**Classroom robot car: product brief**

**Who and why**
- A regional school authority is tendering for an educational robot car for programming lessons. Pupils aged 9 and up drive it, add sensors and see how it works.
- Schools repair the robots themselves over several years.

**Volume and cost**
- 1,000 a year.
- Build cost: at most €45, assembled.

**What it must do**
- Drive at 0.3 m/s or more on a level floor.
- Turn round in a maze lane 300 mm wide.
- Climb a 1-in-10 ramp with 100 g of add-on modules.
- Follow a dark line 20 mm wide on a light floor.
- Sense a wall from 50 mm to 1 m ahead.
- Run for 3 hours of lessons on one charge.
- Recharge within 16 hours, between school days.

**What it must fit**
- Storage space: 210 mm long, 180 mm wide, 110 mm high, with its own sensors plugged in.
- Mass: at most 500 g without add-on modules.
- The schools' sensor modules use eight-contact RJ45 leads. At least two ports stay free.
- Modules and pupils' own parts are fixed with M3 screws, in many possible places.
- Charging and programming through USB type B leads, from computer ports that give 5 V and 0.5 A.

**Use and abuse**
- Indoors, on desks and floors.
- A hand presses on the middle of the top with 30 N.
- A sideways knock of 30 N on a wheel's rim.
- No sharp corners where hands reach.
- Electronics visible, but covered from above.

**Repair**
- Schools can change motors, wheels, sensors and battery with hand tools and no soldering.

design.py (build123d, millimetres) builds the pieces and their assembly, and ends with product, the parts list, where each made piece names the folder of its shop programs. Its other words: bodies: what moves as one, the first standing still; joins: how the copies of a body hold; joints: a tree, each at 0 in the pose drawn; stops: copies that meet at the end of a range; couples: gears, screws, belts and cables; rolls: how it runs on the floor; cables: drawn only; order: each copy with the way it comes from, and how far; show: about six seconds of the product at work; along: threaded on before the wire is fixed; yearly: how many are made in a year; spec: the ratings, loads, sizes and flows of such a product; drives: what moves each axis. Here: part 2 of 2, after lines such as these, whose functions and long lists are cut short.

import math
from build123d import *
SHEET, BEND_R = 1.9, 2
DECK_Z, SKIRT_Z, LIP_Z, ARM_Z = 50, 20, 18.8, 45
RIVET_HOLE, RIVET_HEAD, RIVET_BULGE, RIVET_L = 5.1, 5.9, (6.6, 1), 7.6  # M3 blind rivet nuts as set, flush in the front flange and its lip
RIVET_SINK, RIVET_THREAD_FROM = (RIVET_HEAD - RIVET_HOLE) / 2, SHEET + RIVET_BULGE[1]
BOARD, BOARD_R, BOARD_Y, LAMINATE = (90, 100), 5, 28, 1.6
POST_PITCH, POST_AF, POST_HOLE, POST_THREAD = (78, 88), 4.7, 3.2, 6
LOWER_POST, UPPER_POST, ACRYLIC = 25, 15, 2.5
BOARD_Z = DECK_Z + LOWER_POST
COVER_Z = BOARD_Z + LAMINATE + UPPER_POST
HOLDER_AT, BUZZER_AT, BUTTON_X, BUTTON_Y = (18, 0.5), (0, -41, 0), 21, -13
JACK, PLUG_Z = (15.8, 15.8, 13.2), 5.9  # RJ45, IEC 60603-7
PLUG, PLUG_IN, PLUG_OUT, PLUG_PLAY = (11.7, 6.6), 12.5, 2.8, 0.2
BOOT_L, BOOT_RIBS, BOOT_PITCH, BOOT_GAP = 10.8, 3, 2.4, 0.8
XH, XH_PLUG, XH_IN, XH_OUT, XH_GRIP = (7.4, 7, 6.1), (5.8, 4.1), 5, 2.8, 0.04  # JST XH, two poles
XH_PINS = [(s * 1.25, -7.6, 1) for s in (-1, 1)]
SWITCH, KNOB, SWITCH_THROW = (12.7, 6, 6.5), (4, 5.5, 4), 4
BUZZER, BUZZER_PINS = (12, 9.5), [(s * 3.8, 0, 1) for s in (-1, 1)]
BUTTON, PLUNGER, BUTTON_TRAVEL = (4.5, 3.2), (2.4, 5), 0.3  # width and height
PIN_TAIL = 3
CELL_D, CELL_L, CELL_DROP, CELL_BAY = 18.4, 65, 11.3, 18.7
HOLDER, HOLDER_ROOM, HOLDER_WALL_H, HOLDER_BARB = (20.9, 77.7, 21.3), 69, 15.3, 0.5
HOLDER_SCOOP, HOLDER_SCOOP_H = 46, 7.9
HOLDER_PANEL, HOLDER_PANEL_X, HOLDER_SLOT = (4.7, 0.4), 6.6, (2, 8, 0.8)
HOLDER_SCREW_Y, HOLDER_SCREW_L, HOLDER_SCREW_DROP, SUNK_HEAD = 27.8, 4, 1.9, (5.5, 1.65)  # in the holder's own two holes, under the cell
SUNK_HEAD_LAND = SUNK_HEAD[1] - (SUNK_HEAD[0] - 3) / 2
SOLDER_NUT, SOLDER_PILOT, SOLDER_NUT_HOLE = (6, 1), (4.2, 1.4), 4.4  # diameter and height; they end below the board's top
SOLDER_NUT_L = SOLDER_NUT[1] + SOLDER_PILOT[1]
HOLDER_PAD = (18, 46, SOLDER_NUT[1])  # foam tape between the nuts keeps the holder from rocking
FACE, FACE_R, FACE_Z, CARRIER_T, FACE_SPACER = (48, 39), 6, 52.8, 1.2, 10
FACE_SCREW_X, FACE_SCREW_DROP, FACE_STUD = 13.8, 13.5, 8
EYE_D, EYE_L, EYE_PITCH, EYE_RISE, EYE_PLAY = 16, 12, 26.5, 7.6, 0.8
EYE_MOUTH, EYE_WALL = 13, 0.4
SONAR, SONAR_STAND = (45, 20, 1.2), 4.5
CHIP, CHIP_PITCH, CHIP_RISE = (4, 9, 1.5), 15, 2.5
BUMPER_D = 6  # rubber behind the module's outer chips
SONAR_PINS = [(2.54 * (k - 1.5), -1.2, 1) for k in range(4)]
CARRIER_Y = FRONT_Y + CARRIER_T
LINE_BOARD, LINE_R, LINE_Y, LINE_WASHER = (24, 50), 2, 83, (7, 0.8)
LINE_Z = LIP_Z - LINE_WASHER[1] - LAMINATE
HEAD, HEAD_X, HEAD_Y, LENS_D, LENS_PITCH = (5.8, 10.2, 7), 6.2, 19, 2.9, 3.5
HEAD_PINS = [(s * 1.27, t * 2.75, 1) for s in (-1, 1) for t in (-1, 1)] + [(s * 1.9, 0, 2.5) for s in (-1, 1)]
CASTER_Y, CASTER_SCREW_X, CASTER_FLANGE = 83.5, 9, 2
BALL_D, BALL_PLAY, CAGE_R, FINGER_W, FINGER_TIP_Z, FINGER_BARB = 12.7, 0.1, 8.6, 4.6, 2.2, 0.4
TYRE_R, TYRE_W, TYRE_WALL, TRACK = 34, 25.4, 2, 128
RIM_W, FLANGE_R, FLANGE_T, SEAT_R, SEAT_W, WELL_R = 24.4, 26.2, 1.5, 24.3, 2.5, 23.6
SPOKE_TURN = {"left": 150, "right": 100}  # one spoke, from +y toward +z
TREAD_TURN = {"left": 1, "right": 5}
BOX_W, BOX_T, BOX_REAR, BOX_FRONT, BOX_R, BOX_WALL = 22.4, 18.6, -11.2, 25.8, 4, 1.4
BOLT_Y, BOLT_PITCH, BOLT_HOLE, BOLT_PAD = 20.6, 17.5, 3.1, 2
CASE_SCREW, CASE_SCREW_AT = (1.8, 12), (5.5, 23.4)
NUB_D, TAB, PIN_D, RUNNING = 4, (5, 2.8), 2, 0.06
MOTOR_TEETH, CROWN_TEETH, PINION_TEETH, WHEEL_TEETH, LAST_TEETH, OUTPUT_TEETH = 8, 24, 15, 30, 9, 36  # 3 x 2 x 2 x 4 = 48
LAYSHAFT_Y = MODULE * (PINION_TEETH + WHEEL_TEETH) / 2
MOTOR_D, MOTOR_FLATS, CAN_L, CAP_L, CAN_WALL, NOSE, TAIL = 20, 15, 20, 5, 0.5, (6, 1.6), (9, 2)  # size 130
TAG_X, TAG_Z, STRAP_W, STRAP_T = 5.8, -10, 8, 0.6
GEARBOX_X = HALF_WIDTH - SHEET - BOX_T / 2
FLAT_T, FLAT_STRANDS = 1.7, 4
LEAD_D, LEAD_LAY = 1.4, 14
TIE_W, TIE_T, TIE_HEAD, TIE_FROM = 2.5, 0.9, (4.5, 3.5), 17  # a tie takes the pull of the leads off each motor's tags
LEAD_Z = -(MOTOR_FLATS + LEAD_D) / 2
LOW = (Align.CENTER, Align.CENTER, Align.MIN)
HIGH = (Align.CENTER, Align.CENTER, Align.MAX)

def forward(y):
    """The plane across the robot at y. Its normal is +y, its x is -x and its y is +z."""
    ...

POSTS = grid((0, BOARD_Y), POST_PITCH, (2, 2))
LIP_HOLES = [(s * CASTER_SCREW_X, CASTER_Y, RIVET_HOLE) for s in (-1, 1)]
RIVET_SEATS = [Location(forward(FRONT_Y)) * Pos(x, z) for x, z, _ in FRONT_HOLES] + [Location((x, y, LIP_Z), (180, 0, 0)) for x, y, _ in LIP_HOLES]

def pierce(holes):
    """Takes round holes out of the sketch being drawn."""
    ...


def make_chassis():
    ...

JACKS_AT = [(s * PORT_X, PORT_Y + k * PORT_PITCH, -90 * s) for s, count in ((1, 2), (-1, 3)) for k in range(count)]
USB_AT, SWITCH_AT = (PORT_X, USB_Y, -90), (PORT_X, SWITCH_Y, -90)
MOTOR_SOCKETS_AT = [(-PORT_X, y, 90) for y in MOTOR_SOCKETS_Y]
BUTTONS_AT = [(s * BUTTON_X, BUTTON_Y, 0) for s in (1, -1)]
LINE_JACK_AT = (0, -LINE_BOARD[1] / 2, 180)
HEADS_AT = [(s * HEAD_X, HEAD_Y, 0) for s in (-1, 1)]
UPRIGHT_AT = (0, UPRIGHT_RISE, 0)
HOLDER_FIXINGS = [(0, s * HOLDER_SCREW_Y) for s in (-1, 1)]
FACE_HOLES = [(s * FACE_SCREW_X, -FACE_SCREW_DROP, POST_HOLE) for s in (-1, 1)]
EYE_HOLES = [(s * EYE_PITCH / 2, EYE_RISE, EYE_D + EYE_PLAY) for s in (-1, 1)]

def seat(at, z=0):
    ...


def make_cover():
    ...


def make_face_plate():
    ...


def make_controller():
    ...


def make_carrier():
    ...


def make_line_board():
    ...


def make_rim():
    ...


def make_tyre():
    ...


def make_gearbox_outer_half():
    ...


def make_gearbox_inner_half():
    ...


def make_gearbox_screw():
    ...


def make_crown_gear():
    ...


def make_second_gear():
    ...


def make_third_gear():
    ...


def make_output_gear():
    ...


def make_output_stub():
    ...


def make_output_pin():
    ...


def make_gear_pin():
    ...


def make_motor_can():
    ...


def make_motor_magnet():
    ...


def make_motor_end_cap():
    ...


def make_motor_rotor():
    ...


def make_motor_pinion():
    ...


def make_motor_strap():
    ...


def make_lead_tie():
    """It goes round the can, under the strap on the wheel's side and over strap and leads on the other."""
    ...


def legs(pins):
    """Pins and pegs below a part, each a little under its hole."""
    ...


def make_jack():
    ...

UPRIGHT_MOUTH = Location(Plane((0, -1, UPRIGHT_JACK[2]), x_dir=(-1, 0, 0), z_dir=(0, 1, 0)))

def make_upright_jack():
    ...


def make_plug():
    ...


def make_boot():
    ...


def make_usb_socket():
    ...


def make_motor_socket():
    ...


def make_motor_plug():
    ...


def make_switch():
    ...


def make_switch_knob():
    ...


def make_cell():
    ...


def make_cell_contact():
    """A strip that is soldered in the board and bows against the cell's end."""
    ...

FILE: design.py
def make_cell_holder():
    wide, long, high = HOLDER
    contact = make_cell_contact()
    with BuildPart() as holder:
        Box(*HOLDER, align=HIGH)
        with BuildSketch(Plane.XZ):
            with Locations((0, (CELL_D - CELL_BAY) / 2 - CELL_DROP)):
                Circle(CELL_BAY / 2)
                Rectangle(CELL_D - 2 * HOLDER_BARB, high, align=(Align.CENTER, Align.MAX))
            with Locations((0, -HOLDER_WALL_H)):
                Rectangle(wide, high, align=(Align.CENTER, Align.MAX))
        extrude(amount=HOLDER_ROOM / 2, both=True, mode=Mode.SUBTRACT)
        with BuildSketch(Plane.YZ):
            with BuildLine():
                scoop = ThreePointArc((-HOLDER_SCOOP / 2, -HOLDER_WALL_H), (0, -HOLDER_SCOOP_H), (HOLDER_SCOOP / 2, -HOLDER_WALL_H))
                Line(scoop @ 1, scoop @ 0)
            make_face()
        extrude(amount=wide, both=True, mode=Mode.SUBTRACT)
        # Two countersunk holes in the floor
        with Locations(*[Location((x, y, SUNK_HEAD_LAND - HOLDER_SCREW_DROP), (180, 0, 0)) for x, y in HOLDER_FIXINGS]):
            CounterSinkHole(POST_HOLE / 2, SUNK_HEAD[0] / 2, counter_sink_angle=90)
        # Each end has a hole, a slot over its contact and two sunk panels
        with Locations((0, 0, 4.7 - high)):
            Cylinder(1.4, long, rotation=(90, 0, 0), mode=Mode.SUBTRACT)
        with GridLocations(0, long, 1, 2):
            Box(HOLDER_SLOT[0], 2 * HOLDER_SLOT[2], HOLDER_SLOT[1], align=HIGH, mode=Mode.SUBTRACT)
        with GridLocations(2 * HOLDER_PANEL_X, long, 2, 2):
            Box(HOLDER_PANEL[0], 2 * HOLDER_PANEL[1], high, align=HIGH, mode=Mode.SUBTRACT)
        with PolarLocations(0, 2):
            add(contact, mode=Mode.SUBTRACT)
    return holder.part


def make_holder_pad():
    with BuildPart() as pad:
        Box(*HOLDER_PAD, align=LOW)
    return pad.part


def make_buzzer():
    d, high = BUZZER
    with BuildPart() as buzzer:
        Cylinder(d / 2, high, align=LOW)
        fillet(buzzer.edges().sort_by(Axis.Z)[-1], 0.4)
        with Locations((0, 0, high)):
            Hole(1.2, 2)
        legs(BUZZER_PINS)
    return buzzer.part


def make_button():
    """A TL3305B push button with its four feet."""
    wide, high = BUTTON
    with BuildPart() as button:
        Box(wide, wide, high, align=LOW)
        chamfer(button.edges().filter_by(Axis.Z), 0.3)
        with Locations((0, 0, high)), GridLocations(wide - 1.2, wide - 1.2, 2, 2):
            Cylinder(0.35, 0.3, align=LOW)
        with GridLocations(0, 3, 1, 2):
            Box(7.5, 0.7, 0.3, align=LOW)
        with Locations((0, 0, high - 1)):
            Cylinder((PLUNGER[0] + RUNNING) / 2, 1, align=LOW, mode=Mode.SUBTRACT)
            Cylinder(PLUNGER[0] / 2 + 0.5, 0.5 + BUTTON_TRAVEL, align=HIGH, mode=Mode.SUBTRACT)
    return button.part


def make_plunger():
    d, top = PLUNGER
    with BuildPart() as plunger:
        with Locations((0, 0, BUTTON[1] - 1)):
            Cylinder(d / 2, top - BUTTON[1] + 1, align=LOW)
            Cylinder(d / 2 + 0.5 - RUNNING, 0.5, align=HIGH)
        fillet(plunger.edges().sort_by(Axis.Z)[-1], 0.2)
    return plunger.part


def make_sonar_board():
    """The HC-SR04's board with its crystal, chips and header. Its transducers look along +z."""
    wide, high, thick = SONAR
    with BuildPart() as board:
        Box(*SONAR, align=LOW)
        with GridLocations(wide - 3.5, high - 3.5, 2, 2):
            Hole(0.9)
        with BuildSketch(Plane.XY.offset(thick)):
            with Locations((0, high / 2 - 2.8)):
                SlotOverall(10, 4)
        extrude(amount=3)
        with Locations((0, CHIP_RISE)), GridLocations(CHIP_PITCH, 0, 3, 1):
            Box(*CHIP, align=HIGH)
        with Locations((0, SONAR_PINS[0][1] - EYE_RISE)):
            Box(4 * 2.54, 2.4, SONAR_STAND, align=HIGH)
        with Locations(*[(x, y - EYE_RISE) for x, y, _ in SONAR_PINS]):
            Box(0.64, 0.64, SONAR_STAND + PIN_TAIL, align=HIGH)
    return board.part


def make_bumper():
    with BuildPart() as bumper:
        Cylinder(BUMPER_D / 2, SONAR_STAND - CHIP[2], align=LOW)
        fillet(bumper.edges().sort_by(Axis.Z)[-1], 0.5)
    return bumper.part


def make_transducer():
    with BuildPart() as can:
        Cylinder(EYE_D / 2, EYE_L, align=LOW)
        fillet(can.edges().sort_by(Axis.Z)[-1], EYE_WALL)
        with Locations((0, 0, EYE_L / 2)):
            Cylinder(EYE_MOUTH / 2, EYE_L, align=LOW, mode=Mode.SUBTRACT)
            Cone(1, 3.5, 3, align=LOW)  # horn
    return can.part


def make_transducer_mesh():
    with BuildPart() as mesh:
        with BuildSketch(Plane.XY.offset(EYE_L - 2 * EYE_WALL)):
            Circle(EYE_MOUTH / 2)
            with Locations(*[p for p in GridLocations(1.2, 1.2, 9, 9).local_locations if p.position.length < EYE_MOUTH / 2 - 1]):
                Rectangle(0.6, 0.6, mode=Mode.SUBTRACT)
        extrude(amount=EYE_WALL)
    return mesh.part


def make_line_head():
    """A TCRT5000's housing with its dark phototransistor. It looks along +z."""
    wide, long, high = HEAD
    with BuildPart() as head:
        with BuildSketch() as outline:
            Rectangle(wide, long)
            chamfer(outline.vertices().group_by(Axis.Y)[-1], 1.2)
        extrude(amount=high - LENS_D)
        with Locations((0, 0, high - LENS_D)):
            Box(wide - 1.5, LENS_PITCH - LENS_D - 0.1, LENS_D, align=LOW)
            with Locations((0, -LENS_PITCH / 2)):
                Cylinder(LENS_D / 2, LENS_D, align=LOW)
        fillet(head.edges().filter_by(GeomType.CIRCLE).sort_by(Axis.Z)[-1], LENS_D / 2 - 0.2)
        legs(HEAD_PINS)
    return head.part


def make_line_emitter():
    with BuildPart() as lens:
        with Locations((0, LENS_PITCH / 2, HEAD[2] - LENS_D)):
            Cylinder(LENS_D / 2, LENS_D, align=LOW)
        fillet(lens.edges().sort_by(Axis.Z)[-1], LENS_D / 2 - 0.2)
    return lens.part


def make_caster_cage():
    """Four fingers and a seat round the ball, whose centre is the origin."""
    ball, top = BALL_D / 2, LINE_Z - BALL_D / 2
    with BuildPart() as cage:
        with BuildSketch(Plane.XY.offset(top)):
            Circle(CAGE_R)
        extrude(amount=FINGER_TIP_Z - LINE_Z)
        fillet(cage.edges().sort_by(Axis.Z)[0], 0.8)
        with BuildSketch(Plane.XY.offset(top)):
            with PolarLocations(0, 2, start_angle=45, angular_range=180):
                Rectangle(3 * CAGE_R, FINGER_W)
        extrude(amount=-LINE_Z, mode=Mode.INTERSECT)
        with BuildSketch(Plane.XY.offset(top)):
            SlotCenterToCenter(2 * CASTER_SCREW_X, 6.6)
            Circle(CAGE_R)
            pierce([(s * CASTER_SCREW_X, 0, POST_HOLE) for s in (-1, 1)])
        extrude(amount=-CASTER_FLANGE)
        with Locations((0, 0, -BALL_PLAY)):
            Sphere(ball + BALL_PLAY, mode=Mode.SUBTRACT)
        Cylinder(ball - FINGER_BARB, BALL_D, align=HIGH, mode=Mode.SUBTRACT)
    return cage.part


def make_caster_ball():
    with BuildPart() as ball:
        Sphere(BALL_D / 2)
    return ball.part


def post(length, stud):
    """A hexagon post, M3: tapped at the top, and below either tapped or with a stud of that length."""
    with BuildPart() as part:
        with BuildSketch():
            RegularPolygon(POST_AF / 2, 6, major_radius=False)
        extrude(amount=length)
        with Locations((0, 0, length)):
            Cylinder(1.5, POST_THREAD + 1, align=HIGH, mode=Mode.SUBTRACT)
        if stud:
            Cylinder(1.5, stud, align=HIGH)
        else:
            Cylinder(1.5, POST_THREAD + 1, align=LOW, mode=Mode.SUBTRACT)
    return part.part


def m3_thread(male, start, end):
    return {"male": male, "d": 3, "pitch": 0.5, "from": [0, 0, start], "to": [0, 0, end]}


def post_threads(length, stud):
    return [m3_thread(False, length, length - POST_THREAD - 1), m3_thread(bool(stud), 0, -stud or POST_THREAD + 1)]


def make_lower_post():
    return post(LOWER_POST, 0)


def make_upper_post():
    return post(UPPER_POST, POST_THREAD)


def make_face_spacer():
    return post(FACE_SPACER, FACE_STUD)


def make_line_washer():
    with BuildPart() as washer:
        Cylinder(LINE_WASHER[0] / 2, LINE_WASHER[1], align=LOW)
        Hole(POST_HOLE / 2)
    return washer.part


def make_screw(length):
    """ISO 7045, M3."""
    with BuildPart() as screw:
        Cylinder(2.8, 2.4, align=LOW)
        fillet(screw.edges().sort_by(Axis.Z)[-1], 1.3)
        Cylinder(1.5, length, align=HIGH)
        chamfer(screw.edges().sort_by(Axis.Z)[0], 0.35)
        with Locations((0, 0, 2.4)), PolarLocations(0, 2, angular_range=180):
            Box(3, 0.7, 1.4, align=HIGH, mode=Mode.SUBTRACT)
    return screw.part


def make_lock_nut():
    """ISO 10511, M3."""
    with BuildPart() as nut:
        with BuildSketch():
            RegularPolygon(2.75, 6, major_radius=False)
        extrude(amount=2.4)
        Cylinder(2.6, 4, align=LOW)
        fillet(nut.edges().sort_by(Axis.Z)[-1], 0.5)
        Hole(1.5)
    return nut.part


def make_rivet_nut():
    """Pulled from outside, its knurled shank bulges behind the sheet."""
    with BuildPart() as nut:
        Cylinder(RIVET_HOLE / 2, RIVET_L, align=HIGH)
        Cone(RIVET_HOLE / 2, RIVET_HEAD / 2, RIVET_SINK, align=HIGH)
        with Locations((0, 0, -SHEET)):
            Cylinder(RIVET_BULGE[0] / 2, RIVET_BULGE[1], align=HIGH)
        CounterBoreHole(1.5, 2, RIVET_THREAD_FROM)
    return nut.part


def make_solder_nut():
    """Its collar lies on the controller's underside, and its pilot is soldered in a plated hole."""
    with BuildPart() as nut:
        Cylinder(SOLDER_NUT[0] / 2, SOLDER_NUT[1], align=LOW)
        Cylinder(SOLDER_PILOT[0] / 2, SOLDER_NUT_L, align=LOW)
        Hole(1.5)
    return nut.part


def make_holder_screw():
    """ISO 7046, M3. The origin is the top of its head."""
    with BuildPart() as screw:
        Cylinder(1.5, HOLDER_SCREW_L, align=HIGH)
        chamfer(screw.edges().sort_by(Axis.Z)[0], 0.35)
        Cylinder(SUNK_HEAD[0] / 2, SUNK_HEAD_LAND, align=HIGH)
        with Locations((0, 0, -SUNK_HEAD_LAND)):
            Cone(1.5, SUNK_HEAD[0] / 2, SUNK_HEAD[1] - SUNK_HEAD_LAND, align=HIGH)
        with PolarLocations(0, 2, angular_range=180):
            Box(3, 0.7, 1.4, align=HIGH, mode=Mode.SUBTRACT)
    return screw.part


# Places. Of each pair of drives the left comes first
FLIP = Rot(180, 0, 0)
SIDES = {"left": -1, "right": 1}
gearboxes = [Pos(s * GEARBOX_X, 0, TYRE_R) * Rot(0, 90 * s, 0) for s in SIDES.values()]
motors = [box * Location(forward(BOX_FRONT)) for box in gearboxes]
layshafts = [box * Pos(0, LAYSHAFT_Y) for box in gearboxes]
outputs = [box * Rot(0, 0, 90 + s * SPOKE_TURN[side]) for box, (side, s) in zip(gearboxes, SIDES.items())]
rims = [output * Pos(0, 0, TRACK / 2 - GEARBOX_X) for output in outputs]
tyres = [Pos(s * TRACK / 2, 0, TYRE_R) * Rot(0, -90, 0) * Rot(0, 0, TREAD_TURN[side]) for side, s in SIDES.items()]
bolts = [box * Pos(s * side * BOLT_PITCH / -2, BOLT_Y) for box, side in zip(gearboxes, SIDES.values()) for s in (1, -1)]
controller = Pos(0, BOARD_Y, BOARD_Z)
jacks = [controller * seat(at, LAMINATE) for at in JACKS_AT]
motor_sockets = [controller * seat(at, LAMINATE) for at in MOTOR_SOCKETS_AT]
motor_plugs = [socket * Pos(0, 0, XH[2] / 2) for socket in motor_sockets]
power_switch = controller * seat(SWITCH_AT, LAMINATE)
knob = power_switch * Pos(SWITCH_THROW / 2, 0, SWITCH[2] / 2)
buttons = [controller * seat(at, LAMINATE) for at in BUTTONS_AT]
holder = controller * Pos(*HOLDER_AT, -HOLDER_PAD[2])
carrier = Pos(0, CARRIER_Y, FACE_Z) * Rot(90, 0, 0)
upright_jack = carrier * seat(UPRIGHT_AT, CARRIER_T)
nose = Pos(0, 0, FACE_Z) * Location(forward(CARRIER_Y))
sonar = nose * Pos(0, EYE_RISE, SONAR_STAND)
eyes = [sonar * Pos(x, 0, SONAR[2]) for x, _, _ in EYE_HOLES]
face_fixings = [nose * Pos(x, y) for x, y, _ in FACE_HOLES]
line_board = Pos(0, LINE_Y, LINE_Z)
line_jack = line_board * seat(LINE_JACK_AT, LAMINATE)
heads = [line_board * seat(at) * Rot(0, 180, 0) for at in HEADS_AT]
caster = Pos(0, CASTER_Y, BALL_D / 2)
plugs = [jack * Pos(0, 0, PLUG_Z) for jack in (*jacks[:2], line_jack)] + [upright_jack * UPRIGHT_MOUTH]

if __name__ == "__main__":
    outer_half, inner_half, case_screw, strap = make_gearbox_outer_half(), make_gearbox_inner_half(), make_gearbox_screw(), make_motor_strap()
    can, magnet, end_cap, rotor, pinion = make_motor_can(), make_motor_magnet(), make_motor_end_cap(), make_motor_rotor(), make_motor_pinion()
    crown, second, third, output_gear, stub = make_crown_gear(), make_second_gear(), make_third_gear(), make_output_gear(), make_output_stub()
    output_pin, gear_pin, rim, tyre = make_output_pin(), make_gear_pin(), make_rim(), make_tyre()
    jack, plug, boot, socket, motor_plug, contact = make_jack(), make_plug(), make_boot(), make_motor_socket(), make_motor_plug(), make_cell_contact()
    transducer, mesh, head, emitter = make_transducer(), make_transducer_mesh(), make_line_head(), make_line_emitter()
    button, plunger, bumper, lead_tie = make_button(), make_plunger(), make_bumper(), make_lead_tie()
    lower_post, upper_post, face_spacer, line_washer = make_lower_post(), make_upper_post(), make_face_spacer(), make_line_washer()
    short_screw, caster_screw, motor_screw, lock_nut, rivet_nut = make_screw(6), make_screw(12), make_screw(30), make_lock_nut(), make_rivet_nut()
    solder_nut, holder_screw = make_solder_nut(), make_holder_screw()
    assembly = Compound(children=[
        Location() * make_chassis(),  # Chassis-1
        *[at * rivet_nut for at in RIVET_SEATS],  # Rivet nut
        *[Pos(x, y, DECK_Z) * lower_post for x, y in POSTS],  # Lower post
        *[Pos(x, y, DECK_Z - SHEET) * FLIP * short_screw for x, y in POSTS],  # Post screw, thread lock
        *[at * outer_half for at in gearboxes],  # Gearbox outer half
        *[at * inner_half for at in gearboxes],  # Gearbox inner half
        *[at * Pos(s * CASE_SCREW_AT[0], CASE_SCREW_AT[1], -CASE_SCREW[1] / 2) * FLIP * case_screw for at in gearboxes for s in (-1, 1)],  # Gearbox screw
        *[at * strap for at in gearboxes],  # Motor strap
        *[at * can for at in motors],  # Motor can
        *[at * Rot(0, 0, turn) * magnet for at in motors for turn in (0, 180)],  # Motor magnet
        *[at * end_cap for at in motors],  # Motor end cap
        *[at * lead_tie for at in motors],  # Lead tie
        *[at * rotor for at in motors],  # Motor rotor
        *[at * pinion for at in motors],  # Motor pinion
        *[at * gear_pin for at in layshafts],  # Gear pin
        *[at * crown for at in layshafts],  # Crown gear
        *[at * second for at in gearboxes],  # Second gear
        *[at * third for at in layshafts],  # Third gear
        *[at * output_gear for at in outputs],  # Output gear
        *[at * output_pin for at in outputs],  # Output pin
        *[at * FLIP * stub for at in outputs],  # Output stub
        *[at * Pos(0, 0, BOX_T / 2 + SHEET) * motor_screw for at in bolts],  # Motor screw
        *[at * Pos(0, 0, -BOX_T / 2 - BOLT_PAD) * FLIP * Rot(0, 0, 30) * lock_nut for at in bolts],  # Motor nut
        *[at * rim for at in rims],  # Rim
        *[at * tyre for at in tyres],  # Tyre
        line_board * make_line_board(),  # Line board-1
        *[at * head for at in heads],  # Line head
        *[at * emitter for at in heads],  # Line emitter
        *[Pos(x, y, LINE_Z + LAMINATE) * line_washer for x, y, _ in LIP_HOLES],  # Line washer
        caster * make_caster_cage(),  # Caster cage-1
        caster * make_caster_ball(),  # Caster ball-1
        *[Pos(x, y, LINE_Z - CASTER_FLANGE) * FLIP * caster_screw for x, y, _ in LIP_HOLES],  # Caster screw, thread lock
        carrier * make_carrier(),  # Sensor carrier-1
        upright_jack * make_upright_jack(),  # Upright jack-1
        *[nose * Pos(s * CHIP_PITCH, EYE_RISE + CHIP_RISE) * bumper for s in (-1, 1)],  # Sensor bumper
        sonar * make_sonar_board(),  # Ultrasonic board-1
        *[at * transducer for at in eyes],  # Transducer
        *[at * Rot(0, 0, 45) * mesh for at in eyes],  # Transducer mesh
        *[at * face_spacer for at in face_fixings],  # Face spacer
        nose * Pos(0, 0, FACE_SPACER) * make_face_plate(),  # Face plate-1
        *[at * Pos(0, 0, FACE_SPACER + ACRYLIC) * short_screw for at in face_fixings],  # Face screw
        controller * make_controller(),  # Controller-1
        *[at * jack for at in (*jacks, line_jack)],  # Jack
        controller * seat(USB_AT, LAMINATE) * make_usb_socket(),  # USB socket-1
        power_switch * make_switch(),  # Power switch-1
        knob * make_switch_knob(),  # Switch knob-1
        *[at * socket for at in motor_sockets],  # Motor socket
        controller * seat(BUZZER_AT, LAMINATE) * make_buzzer(),  # Buzzer-1
        *[at * button for at in buttons],  # Push button
        *[at * plunger for at in buttons],  # Button plunger
        holder * make_cell_holder(),  # Cell holder-1
        holder * make_holder_pad(),  # Holder pad-1
        *[holder * Pos(*at) * solder_nut for at in HOLDER_FIXINGS],  # Solder nut
        *[holder * Pos(*at, -HOLDER_SCREW_DROP) * FLIP * holder_screw for at in HOLDER_FIXINGS],  # Holder screw, thread lock
        *[holder * Rot(0, 0, turn) * contact for turn in (0, 180)],  # Cell contact
        holder * Pos(0, -CELL_L / 2, -CELL_DROP) * Rot(-90, 0, 0) * make_cell(),  # Cell-1
        *[Pos(x, y, BOARD_Z + LAMINATE) * upper_post for x, y in POSTS],  # Upper post
        Pos(0, BOARD_Y, COVER_Z) * make_cover(),  # Cover-1
        *[Pos(x, y, COVER_Z + ACRYLIC) * short_screw for x, y in POSTS],  # Cover screw
        *[at * plug for at in plugs],  # Modular plug
        *[at * boot for at in plugs],  # Plug boot
        *[at * motor_plug for at in motor_plugs],  # Motor plug
    ])


def strand(line, offset, d):
    """One strand of a cable. offset(t) is its place beside the centre line, 0 <= t <= 1."""
    steps = round(line.length / (LEAD_LAY / 4 if d == LEAD_D else 7))
    point = lambda t: line @ t + offset(t)
    way = lambda t: (point(min(t + 0.002, 1)) - point(max(t - 0.002, 0))).normalized()
    through = [["frame", [round(v, 2) for v in point(k / steps)], [round(v, 3) for v in way(k / steps)]] for k in range(steps + 1)]
    return {"d": d, "finish": "black plastic", "through": through}


def flat_cable(start, end, route):
    """Strands side by side from boot to boot. Each point of the route comes with the way that the cable's width lies there."""
    mouths = [(at * Pos(0, PLUG_OUT + BOOT_L)).position for at in (start, end)]
    points = [mouths[0], *[Vector(p) for p, _ in route], mouths[1]]
    line = Edge.make_spline(points, [start.y_axis.direction, -end.y_axis.direction], scale=False)
    widths = [Vector(w) for _, w in route]
    widths = [start.x_axis.direction * math.copysign(1, start.x_axis.direction.dot(widths[0])), *widths, end.x_axis.direction * math.copysign(1, end.x_axis.direction.dot(widths[-1]))]
    marks = [0, *[line.param_at_point(p) for p in points[1:-1]], 1]

    def across(t):
        k = min(sum(m <= t for m in marks), len(marks) - 1)
        w = widths[k - 1] + (widths[k] - widths[k - 1]) * ((t - marks[k - 1]) / (marks[k] - marks[k - 1]))
        return (w - (line % t) * w.dot(line % t)).normalized()

    return [strand(line, lambda t, k=k: across(t) * FLAT_T * (k - (FLAT_STRANDS - 1) / 2), FLAT_T) for k in range(FLAT_STRANDS)]


def twisted_pair(plug, motor, route):
    """Two twisted leads from a plug's contacts. They part at the motor, and run along its can and under the tie to its tags."""
    tags = CAN_L + CAP_L / 2
    landing = [(motor * Pos(0, LEAD_Z - lift, z)).position for lift, z in LEAD_LANDING + [(0, tags)]]
    line = Edge.make_spline([(plug * Pos(0, XH_OUT - 2)).position, *[Vector(p) for p in route], *landing], [plug.y_axis.direction, motor.z_axis.direction], scale=False)
    steps, normals = 200, [plug.x_axis.direction]
    for k in range(1, steps + 1):
        way = line % (k / steps)
        normals.append((normals[-1] - way * normals[-1].dot(way)).normalized())
    last = math.atan2((line % 1).dot(normals[-1].cross(motor.x_axis.direction)), normals[-1].dot(motor.x_axis.direction))
    straight, fork, apart = 5, 16, 10
    twisted = line.length - straight - fork - apart
    total = last + math.pi * round((2 * math.pi * twisted / LEAD_LAY - last) / math.pi)
    ease = lambda f: (1 - math.cos(math.pi * min(max(f, 0), 1))) / 2

    def beside(t):
        run, way, normal = t * line.length, line % t, normals[round(t * steps)]
        angle = total * min(max((run - straight) / twisted, 0), 1)
        gap = LEAD_D / 2 + (XH_PINS[1][0] - LEAD_D / 2) * ease(1 - run / (2 * straight)) + (TAG_X - LEAD_D / 2) * ease(1 - (line.length - apart - run) / fork)
        return (normal * math.cos(angle) + way.cross(normal) * math.sin(angle)) * gap

    return [strand(line, lambda t, s=s: beside(t) * s, LEAD_D) for s in (-1, 1)]

# Both flat cables loop round the right rear post and run on below the controller, 3.5 or more above the tread
LINE_ROUTE = [((70, -1.5, 83.5), (0.1, 1, 0)), ((79, -6, 82.5), (0.3, 1, -0.1)), ((84.5, -16, 75.5), (0.2, 1, -0.4)), ((79, -25.5, 68.5), (-0.3, 0.9, -0.1)),
              ((67.5, -31, 66.5), (-0.2, 1, -0.1)), ((54.5, -31, 69), (0, 1, -0.1)), ((43, -27.5, 71.5), (0, 1, 0.3)), ((30, -22.5, 72.5), (0.2, 1, 0.3)),
              ((15, -18, 73), (0.3, 1, 0.1)), ((1, -12.5, 72.4), (0.6, 0.8, 0)), ((-7, 0, 70.5), (0.9, 0.4, 0)), ((-10.5, 12, 66), (0.7, 0.7, 0.2)),
              ((-14, 22, 58.5), (0.35, 0.9, 0.3)), ((-15, 28, 49), (0.3, 0.95, 0.1)), ((-12.5, 28.5, 38), (0.6, 0.8, 0)), ((-5, 31.5, 27.5), (0.9, 0.2, 0.3))]
SONAR_ROUTE = [((70, 17, 84.5), (0.3, 1, 0)), ((79, 11, 83.5), (0.6, 0.8, -0.2)), ((83, 3, 77.5), (0.4, 0.6, -0.7)), ((77, -9.5, 73.5), (-0.4, 0.8, -0.2)),
               ((64.5, -20, 70), (-0.3, 0.9, -0.2)), ((48, -24.5, 66.3), (0, 0.8, -0.6)), ((31, -23, 66), (0, 0.5, -0.9)), ((16, -22, 67), (0.1, 0.4, -0.9)),
               ((4, -17, 67.5), (0.2, 0.2, -0.9)), ((0, -7, 67.3), (0.3, 0, -0.9)), ((0.5, 9, 68), (0.4, 0, -0.9)), ((1, 26, 66), (0.6, 0, -0.8)), ((0, 44, 62.5), (0.95, 0, -0.3))]
LEFT_LEAD_ROUTE = [(-55, 54, 80.3), (-63.5, 53, 78.5), (-69, 51, 72.5), (-65, 48.5, 66.5), (-54.5, 46, 64.8), (-44.5, 45, 64), (-35.5, 46, 62.5), (-27, 50, 59),
                   (-20, 56, 51.5), (-14.5, 57.5, 44), (-12, 52, 37.5), (-13, 44, 34.5)]
RIGHT_LEAD_ROUTE = [(-53, 62, 78.5), (-59.7, 60.5, 75.5), (-64.5, 57.5, 69), (-59.7, 54.5, 62.4), (-51, 54.5, 59), (-42.5, 56, 56.7), (-34.8, 57.5, 55),
                    (-26, 60.5, 53.3), (-17.5, 64.5, 49.5), (-9, 63.5, 43), (0, 55, 39), (9, 44.5, 35)]
LEAD_LANDING = [(11.5, 12.5), (5.5, 11), (1.3, 13.3), (0, TIE_FROM + TIE_W / 2)]  # height over the can, and way along it

GEARMOTOR = "TT gearmotor 3-6 V, size 130 motor with suppression capacitor, 48:1 gearbox, hardened output pin 2 x 37"
WHEEL = "five-spoke TT wheel 68 x 26 with rubber tyre, for a 5.4 x 3.7 shaft"
SONAR_MODULE = "HC-SR04 ultrasonic distance sensor 5 V"
LINE_HEAD = "TCRT5000 reflective sensor"
CASTER = "ball caster 12.7 mm"
CELL_HOLDER = "18650 cell holder BH-18650-PC"
PUSH_BUTTON = "tactile switch TL3305B, 12 V 50 mA, with its own dome spring"
SLIDE_SWITCH = "slide switch SS12D06, right angle, 3 A"
PATCH_CABLE = "flat RJ45 patch cable with moulded boots, 280 long for the line sensor and 260 for the distance sensor"


def bought(name, finish, material, grams, **more):
    return {"bought": name, "finish": finish, "material": material, "grams": grams, **more}


def copies(name, *numbers):
    return [f"{name}-{n}" for n in numbers]


def gearmotor_copies(n):
    single = ("Gearbox outer half", "Gearbox inner half", "Motor strap", "Motor can", "Motor end cap", "Motor rotor", "Motor pinion", "Gear pin",
              "Crown gear", "Second gear", "Third gear", "Output gear", "Output pin", "Output stub")
    return [f"{name}-{n}" for name in single] + copies("Gearbox screw", 2 * n - 1, 2 * n) + copies("Motor magnet", 2 * n - 1, 2 * n)


bodies, joints, couples, drives, drive_steps, wheel_steps = {"frame": []}, [], [], [], [], []
for n, (side, s) in enumerate(SIDES.items(), 1):
    train = [("wheel", ("Output gear", "Output pin", "Output stub", "Rim", "Tyre"), gearboxes), ("third gear", ("Third gear",), layshafts),
             ("second gear", ("Second gear",), gearboxes), ("crown gear", ("Crown gear",), layshafts), ("rotor", ("Motor pinion", "Motor rotor"), motors)]
    ratios = (-OUTPUT_TEETH / LAST_TEETH, -WHEEL_TEETH / PINION_TEETH, -WHEEL_TEETH / PINION_TEETH, -CROWN_TEETH / MOTOR_TEETH * s)
    for name, members, places in train:
        bodies[f"{side} {name}"] = [f"{member}-{n}" for member in members]
        joints.append({"name": f"{side} {name}", "type": "hinge", "on": "frame", "moves": f"{side} {name}", "at": list(places[n - 1].position),
                       "axis": [0, 1, 0] if name == "rotor" else [-1, 0, 0]})
    for (slow, slow_members, _), (fast, fast_members, _), ratio in zip(train, train[1:], ratios):
        couples.append({"follows": f"{side} {fast}", "drive": f"{side} {slow}", "ratio": ratio, "between": [f"{fast_members[0]}-{n}", f"{slow_members[0]}-{n}"], "unit": True})
    drives.append({"joint": f"{side} wheel", "by": [f"Motor can-{n}", f"Motor rotor-{n}"], "rated": 0.02, "peak": 0.05, "speed": 720})
    drive_steps += [{"group": f"{side} gearmotor", "steps": [{"put": gearmotor_copies(n)}, {"put": [f"Lead tie-{n}"], "in_place": "tied"}]},
                    {"put": [f"@{side} gearmotor"], "path": [[-s * 12, 0, 0], [0, 0, -40]]}]
    for k in (2 * n - 1, 2 * n):
        drive_steps += [{"put": [f"Motor screw-{k}"], "from": [s, 0, 0], "travel": 35}, {"put": [f"Motor nut-{k}"], "path": [[-s * 9, 0, 0], [0, 0, -35]]}]
    wheel_steps.append({"put": [f"Rim-{n}", f"Tyre-{n}"], "from": [s, 0, 0], "travel": 35})
BUTTON_NAMES = ("reset button", "user button")
bodies |= {"caster ball": ["Caster ball-1"], "switch knob": ["Switch knob-1"]} | {name: [f"Button plunger-{n}"] for n, name in enumerate(BUTTON_NAMES, 1)}

UP, DOWN, AHEAD, BACK = [0, 0, 1], [0, 0, -1], [0, 1, 0], [0, -1, 0]
LEADED_PARTS = copies("Jack", 1, 2, 3, 4, 5) + ["USB socket-1", "Buzzer-1"] + copies("Motor socket", 1, 2)

product = {
    "name": "CircuitPal two-wheeled educational robot car",
    "yearly": 1000,
    "pieces": {
        "Chassis": {"folder": "chassis", "material": "aluminium 5052-H32", "finish": "white paint"},  # powder coat
        "Cover": {"folder": "cover", "material": "acrylic", "finish": "#2b2833 clear"},
        "Face plate": {"folder": "face_plate", "material": "acrylic", "finish": "#26252f plastic"},
        "Controller": {"folder": "controller", "material": "FR4", "finish": "#4b2a82 plastic"},
        "Line board": {"folder": "line_board", "material": "FR4", "finish": "#4b2a82 plastic"},
        "Sensor carrier": {"folder": "sensor_carrier", "material": "FR4", "finish": "black plastic"},
        "Gearbox outer half": bought(GEARMOTOR, "#e8b70f plastic", "ABS", 3.2),
        "Gearbox inner half": bought(GEARMOTOR, "#e8b70f plastic", "ABS", 3.6),
        "Gearbox screw": bought(GEARMOTOR, "zinc steel", "steel", 0.3),
        "Motor strap": bought(GEARMOTOR, "clear", "PVC", 0.4),
        "Motor can": bought(GEARMOTOR, "zinc steel", "steel", 5.5),
        "Motor magnet": bought(GEARMOTOR, "dark grey paint", "ferrite", 2),
        "Motor end cap": bought(GEARMOTOR, "white plastic", "PA6", 0.9),
        "Motor rotor": bought(GEARMOTOR, "copper", "steel", 6.5),
        "Motor pinion": bought(GEARMOTOR, "white plastic", "acetal (POM)", 0.1),
        "Gear pin": bought(GEARMOTOR, "steel", "steel", 0.4),
        "Crown gear": bought(GEARMOTOR, "white plastic", "acetal (POM)", 0.6),
        "Second gear": bought(GEARMOTOR, "white plastic", "acetal (POM)", 0.7),
        "Third gear": bought(GEARMOTOR, "white plastic", "acetal (POM)", 0.5),
        "Output gear": bought(GEARMOTOR, "white plastic", "acetal (POM)", 1.1),
        "Output pin": bought(GEARMOTOR, "steel", "steel", 0.9),
        "Output stub": bought(GEARMOTOR, "white plastic", "acetal (POM)", 0.5),
        "Rim": bought(WHEEL, "black plastic", "ABS", 12),
        "Tyre": bought(WHEEL, "black rubber", "rubber NR", 19.5),
        "Caster cage": bought(CASTER, "white plastic", "acetal (POM)", 1.6),
        "Caster ball": bought(CASTER, "chrome", "steel", 8.4),
        "Line head": bought(LINE_HEAD, "black plastic", "PC", 0.4),
        "Line emitter": bought(LINE_HEAD, "#3d7fc4 plastic", "epoxy", 0.05),
        "Ultrasonic board": bought(SONAR_MODULE, "#1c66a8 plastic", "FR4", 3.7),
        "Transducer": bought(SONAR_MODULE, "aluminium", "aluminium", 2.2),
        "Transducer mesh": bought(SONAR_MODULE, "black plastic", "PA6", 0.05),
        "Sensor bumper": bought("self-adhesive rubber bumper 6 x 3", "black rubber", "rubber", 0.1),
        "Lead tie": bought("cable tie 2.5 x 100", "black plastic", "PA6", 0.2, flexible=True),
        "Jack": bought("RJ45 jack RJHSE-5380, shielded, 1.5 A", "nickel", "PBT-GF30", 3, inside="black plastic"),
        "Upright jack": bought("RJ45 jack, upright, shielded, 1.5 A", "nickel", "PBT-GF30", 3, inside="black plastic"),
        "USB socket": bought("USB type B socket 5 V", "nickel", "brass", 3, inside="white plastic"),
        "Power switch": bought(SLIDE_SWITCH, "nickel", "steel", 1.2),
        "Switch knob": bought(SLIDE_SWITCH, "black plastic", "PA6", 0.2),
        "Buzzer": bought("magnetic buzzer TMB12A05, 5 V 30 mA", "black plastic", "PBT-GF30", 1.6),
        "Push button": bought(PUSH_BUTTON, "black plastic", "PA6", 0.1),
        "Button plunger": bought(PUSH_BUTTON, "black plastic", "PA6", 0.02),
        "Motor socket": bought("JST XH socket S2B-XH-A, 3 A", "white plastic", "PA6", 0.3),
        "Motor plug": bought("JST XH plug XHP-2, 3 A", "white plastic", "PA6", 0.2),
        "Modular plug": bought(PATCH_CABLE, "clear", "PC", 1),
        "Plug boot": bought(PATCH_CABLE, "black plastic", "PVC", 0.7),
        "Cell holder": bought(CELL_HOLDER, "black plastic", "PA6", 7),
        "Holder pad": bought("double-sided foam tape 1 mm", "dark grey plastic", "foam", 0.3),
        "Cell contact": bought(CELL_HOLDER, "nickel", "stainless spring steel 301", 0.3, flexible=True),
        "Cell": bought("lithium-ion cell 18650, 3.7 V 2.9 Ah", "#4aa3df plastic", "steel", 45),
        "Lower post": bought("aluminium hexagon standoff M3x25, female-female", "aluminium", "aluminium", 1, threads=post_threads(LOWER_POST, 0)),
        "Upper post": bought("aluminium hexagon standoff M3x15+6, male-female", "aluminium", "aluminium", 0.8, threads=post_threads(UPPER_POST, POST_THREAD)),
        "Face spacer": bought("brass hexagon standoff M3x10+8, male-female", "brass", "brass", 1.5, threads=post_threads(FACE_SPACER, FACE_STUD)),
        "Line washer": bought("nylon washer 3.2 x 7 x 0.8", "white plastic", "PA6", 0.03),
        "Rivet nut": bought("blind rivet nut M3, knurled, reduced head, grip 0.5 to 2", "zinc steel", "steel", 0.8, set=True, threads=[m3_thread(False, -RIVET_THREAD_FROM, -RIVET_L)]),
        "Solder nut": bought("solder-in nut M3, WA-SMSI 9774010360", "tin", "steel", 0.25, threads=[m3_thread(False, 0, SOLDER_NUT_L)]),
        "Holder screw, thread lock": bought("countersunk cross-head screw ISO 7046 M3x4", "zinc steel", "steel", 0.35, threads=[m3_thread(True, -SUNK_HEAD[1], -HOLDER_SCREW_L)]),
        "Post screw, thread lock": {"bought": "ISO7045 M3x6"},
        "Cover screw": {"bought": "ISO7045 M3x6"},
        "Face screw": {"bought": "ISO7045 M3x6"},
        "Caster screw, thread lock": {"bought": "ISO7045 M3x12"},
        "Motor screw": {"bought": "ISO7045 M3x30"},
        "Motor nut": {"bought": "ISO10511 M3"},
    },
    "bodies": bodies,
    "joins": [
        *[[nut, "Chassis-1", "stake"] for nut in copies("Rivet nut", 1, 2, 3, 4)],
        *[[f"Rim-{n}", f"Output gear-{n}", "press"] for n in (1, 2)],
        *[[f"Tyre-{n}", f"Rim-{n}", "snap"] for n in (1, 2)],  # it comes pulled over the flanges; the stretched beads carry the torque
        *[[part, "Controller-1", "solder"] for part in LEADED_PARTS + ["Power switch-1"] + copies("Push button", 1, 2) + copies("Cell contact", 1, 2) + copies("Solder nut", 1, 2)],
        *[["Holder pad-1", part, "glue"] for part in ("Controller-1", "Cell holder-1")],  # the tape's own adhesive
        *[[bumper, "Sensor carrier-1", "glue"] for bumper in copies("Sensor bumper", 1, 2)],
        *[[f"Lead tie-{n}", f"Motor can-{n}", "tie"] for n in (1, 2)],
        ["Cell-1", "Cell holder-1", "snap"],
        *[[part, "Line board-1", "solder"] for part in ["Jack-6"] + copies("Line head", 1, 2)],
        *[[part, "Sensor carrier-1", "solder"] for part in ("Upright jack-1", "Ultrasonic board-1")],
        *[[f"Modular plug-{n}", jack, "snap"] for n, jack in enumerate(("Jack-1", "Jack-2", "Jack-6", "Upright jack-1"), 1)],
        *[[f"Motor plug-{n}", f"Motor socket-{n}", "press"] for n in (1, 2)],  # a friction lock that a hand pulls apart
    ],
    "joints": joints + [
        # The ball rolls without end in every direction
        {"name": "caster", "type": "ball", "on": "frame", "moves": "caster ball", "at": list(caster.position), "axis": [-1, 0, 0], "range": [-180, 180]},
        # Off at 0. The switch's detent and the buttons' domes are inside the bought parts
        {"name": "power switch", "type": "slide", "on": "frame", "moves": "switch knob", "at": list(knob.position), "axis": AHEAD, "range": [0, SWITCH_THROW]},
        *[{"name": name, "type": "slide", "on": "frame", "moves": name, "at": list(at.position), "axis": DOWN, "range": [0, BUTTON_TRAVEL]} for name, at in zip(BUTTON_NAMES, buttons)],
    ],
    "stops": [
        *[{"joint": "power switch", "at": at, "between": ["Switch knob-1", "Power switch-1"]} for at in (0, SWITCH_THROW)],
        *[{"joint": name, "at": at, "between": [f"Button plunger-{n}", f"Push button-{n}"]} for n, name in enumerate(BUTTON_NAMES, 1) for at in (0, BUTTON_TRAVEL)],
    ],
    "couples": couples,
    "drives": drives,
    "rolls": {"along": AHEAD, "wheels": [["left wheel", "Tyre-1"], ["right wheel", "Tyre-2"], ["caster.turn", "Caster ball-1"]]},
    # Rails:
    #   VBUS, 5 V 0.5 A, from the USB socket through a resettable fuse of 1.1 A: 0.24 A to the charger, and up to 0.26 A through a soft start and a diode to +5V.
    #   +BATT, 3.7 V 2 A, from the cell through its protection, which passes 4 A, a resettable fuse and a transistor that blocks a reversed cell.
    #   VBAT, 3.7 V 2 A, from +BATT through the power switch: the motor bridges and the boost converter, which stops while USB is plugged in.
    #   +5V, 0.5 A, from the boost converter or USB: microcontroller, serial bridge, LEDs, buzzer and, through a resettable fuse of 0.5 A, the five ports. A transistor cuts the three spare ones while USB is plugged in.
    # Loads:
    #   left motor, 0.7 A at stall and 1.3 A on a reversal: a DRV8837 bridge (1.8 A at any cell voltage), rear motor socket, twisted pair through the front left slot.
    #   right motor, the same: a second DRV8837, front motor socket, twisted pair through the same slot. A stall of a second puts both bridges to sleep for about as long.
    #   line sensor, 40 mA: port 1 (rear right), flat cable through the middle left slot.
    #   distance sensor, 15 mA: port 2 (front right), flat cable under the controller.
    #   There are no brakes, encoders or stop button; the power switch cuts the drives.
    "cables": [
        *flat_cable(plugs[0], plugs[2], LINE_ROUTE),
        *flat_cable(plugs[1], plugs[3], SONAR_ROUTE),
        *twisted_pair(motor_plugs[0], motors[0], LEFT_LEAD_ROUTE),
        *twisted_pair(motor_plugs[1], motors[1], RIGHT_LEAD_ROUTE),
    ],
    # Each cable goes in with its plugs, and is fed through the deck before the controller goes on; the motors come with their leads soldered on
    "order": [
        {"put": ["Chassis-1"]},
        {"put": copies("Rivet nut", 1, 2), "from": AHEAD, "travel": 40},
        {"put": copies("Rivet nut", 3, 4), "from": DOWN, "travel": 15},
        {"put": copies("Lower post", 1, 2, 3, 4), "from": UP, "travel": 10},
        {"put": copies("Post screw, thread lock", 1, 2, 3, 4), "from": DOWN, "travel": 40},
        *drive_steps,
        {"group": "line sensor", "steps": [
            {"put": ["Line board-1"]},
            {"put": ["Jack-6"], "from": UP, "travel": 10},
            *[{"put": [f"Line head-{n}", f"Line emitter-{n}"], "from": DOWN, "travel": 10} for n in (1, 2)],
            {"put": copies("Line washer", 1, 2), "from": UP, "travel": 20},
        ]},
        {"put": ["@line sensor"], "from": DOWN, "travel": 25},
        {"put": ["Caster cage-1", "Caster ball-1"], "from": DOWN, "travel": 15},
        {"put": copies("Caster screw, thread lock", 1, 2), "from": DOWN, "travel": 30},
        {"put": ["Modular plug-3", "Plug boot-3"], "path": [[0, -16, 0], [0, 0, -25]]},
        {"group": "distance sensor", "steps": [
            {"put": ["Sensor carrier-1"]},
            {"put": ["Upright jack-1"], "from": BACK, "travel": 10},
            {"put": copies("Sensor bumper", 1, 2), "from": AHEAD, "travel": 10},
            {"put": ["Ultrasonic board-1", *copies("Transducer", 1, 2), *copies("Transducer mesh", 1, 2)], "from": AHEAD, "travel": 15},
        ]},
        {"put": ["@distance sensor"], "from": AHEAD, "travel": 50},
        {"put": copies("Face spacer", 1, 2), "from": AHEAD, "travel": 35},
        {"put": ["Face plate-1"], "from": AHEAD, "travel": 20},
        {"put": copies("Face screw", 1, 2), "from": AHEAD, "travel": 25},
        {"put": ["Modular plug-4", "Plug boot-4"], "path": [[0, -16, 0], [0, 0, 25]]},
        {"group": "controller", "steps": [
            {"put": ["Controller-1"]},
            *[{"put": [f"Push button-{n}", f"Button plunger-{n}"], "from": UP, "travel": 15} for n in (1, 2)],
            {"put": LEADED_PARTS, "from": UP, "travel": 20},
            {"put": ["Power switch-1", "Switch knob-1"], "from": UP, "travel": 20},
            {"put": copies("Solder nut", 1, 2), "from": DOWN, "travel": 10},
            {"put": ["Holder pad-1"], "from": DOWN, "travel": 10},
            {"put": ["Cell holder-1", *copies("Cell contact", 1, 2)], "from": DOWN, "travel": 10},
            {"put": copies("Holder screw, thread lock", 1, 2), "from": DOWN, "travel": 30},
            {"put": ["Cell-1"], "from": DOWN, "travel": 25},
        ]},
        {"put": ["@controller"], "from": UP, "travel": 30},
        {"put": copies("Upper post", 1, 2, 3, 4), "from": UP, "travel": 25},
        *[{"put": [f"Modular plug-{n}", f"Plug boot-{n}"], "from": [1, 0, 0], "travel": 30} for n in (1, 2)],
        {"put": copies("Motor plug", 1, 2), "from": [-1, 0, 0], "travel": 30},
        {"put": ["Cover-1"], "from": UP, "travel": 10},
        {"put": copies("Cover screw", 1, 2, 3, 4), "from": UP, "travel": 10},
        *wheel_steps,
    ],
    "show": [
        {"move": {"power switch": SWITCH_THROW}, "seconds": 0.4},
        {"light": True, "seconds": 0.3},
        {"move": {"roll": 220}, "seconds": 2},
        {"move": {"roll": -100}, "seconds": 2.4},
        {"move": {"roll": 0}, "seconds": 1},
    ],
    "spec": {"size": [153.4, 181.7, 96.5], "grams": 471, "volts": 3.7, "watts": 2.5, "run_hours": 3,
             "loads": [{"on": "Cover-1", "newtons": 30, "way": DOWN, "at": [0, BOARD_Y, COVER_Z + ACRYLIC]},
                       {"on": "Rim-2", "newtons": 30, "way": [-1, 0, 0], "at": [(TRACK + RIM_W) / 2, 0, TYRE_R - SEAT_R]}]},
}
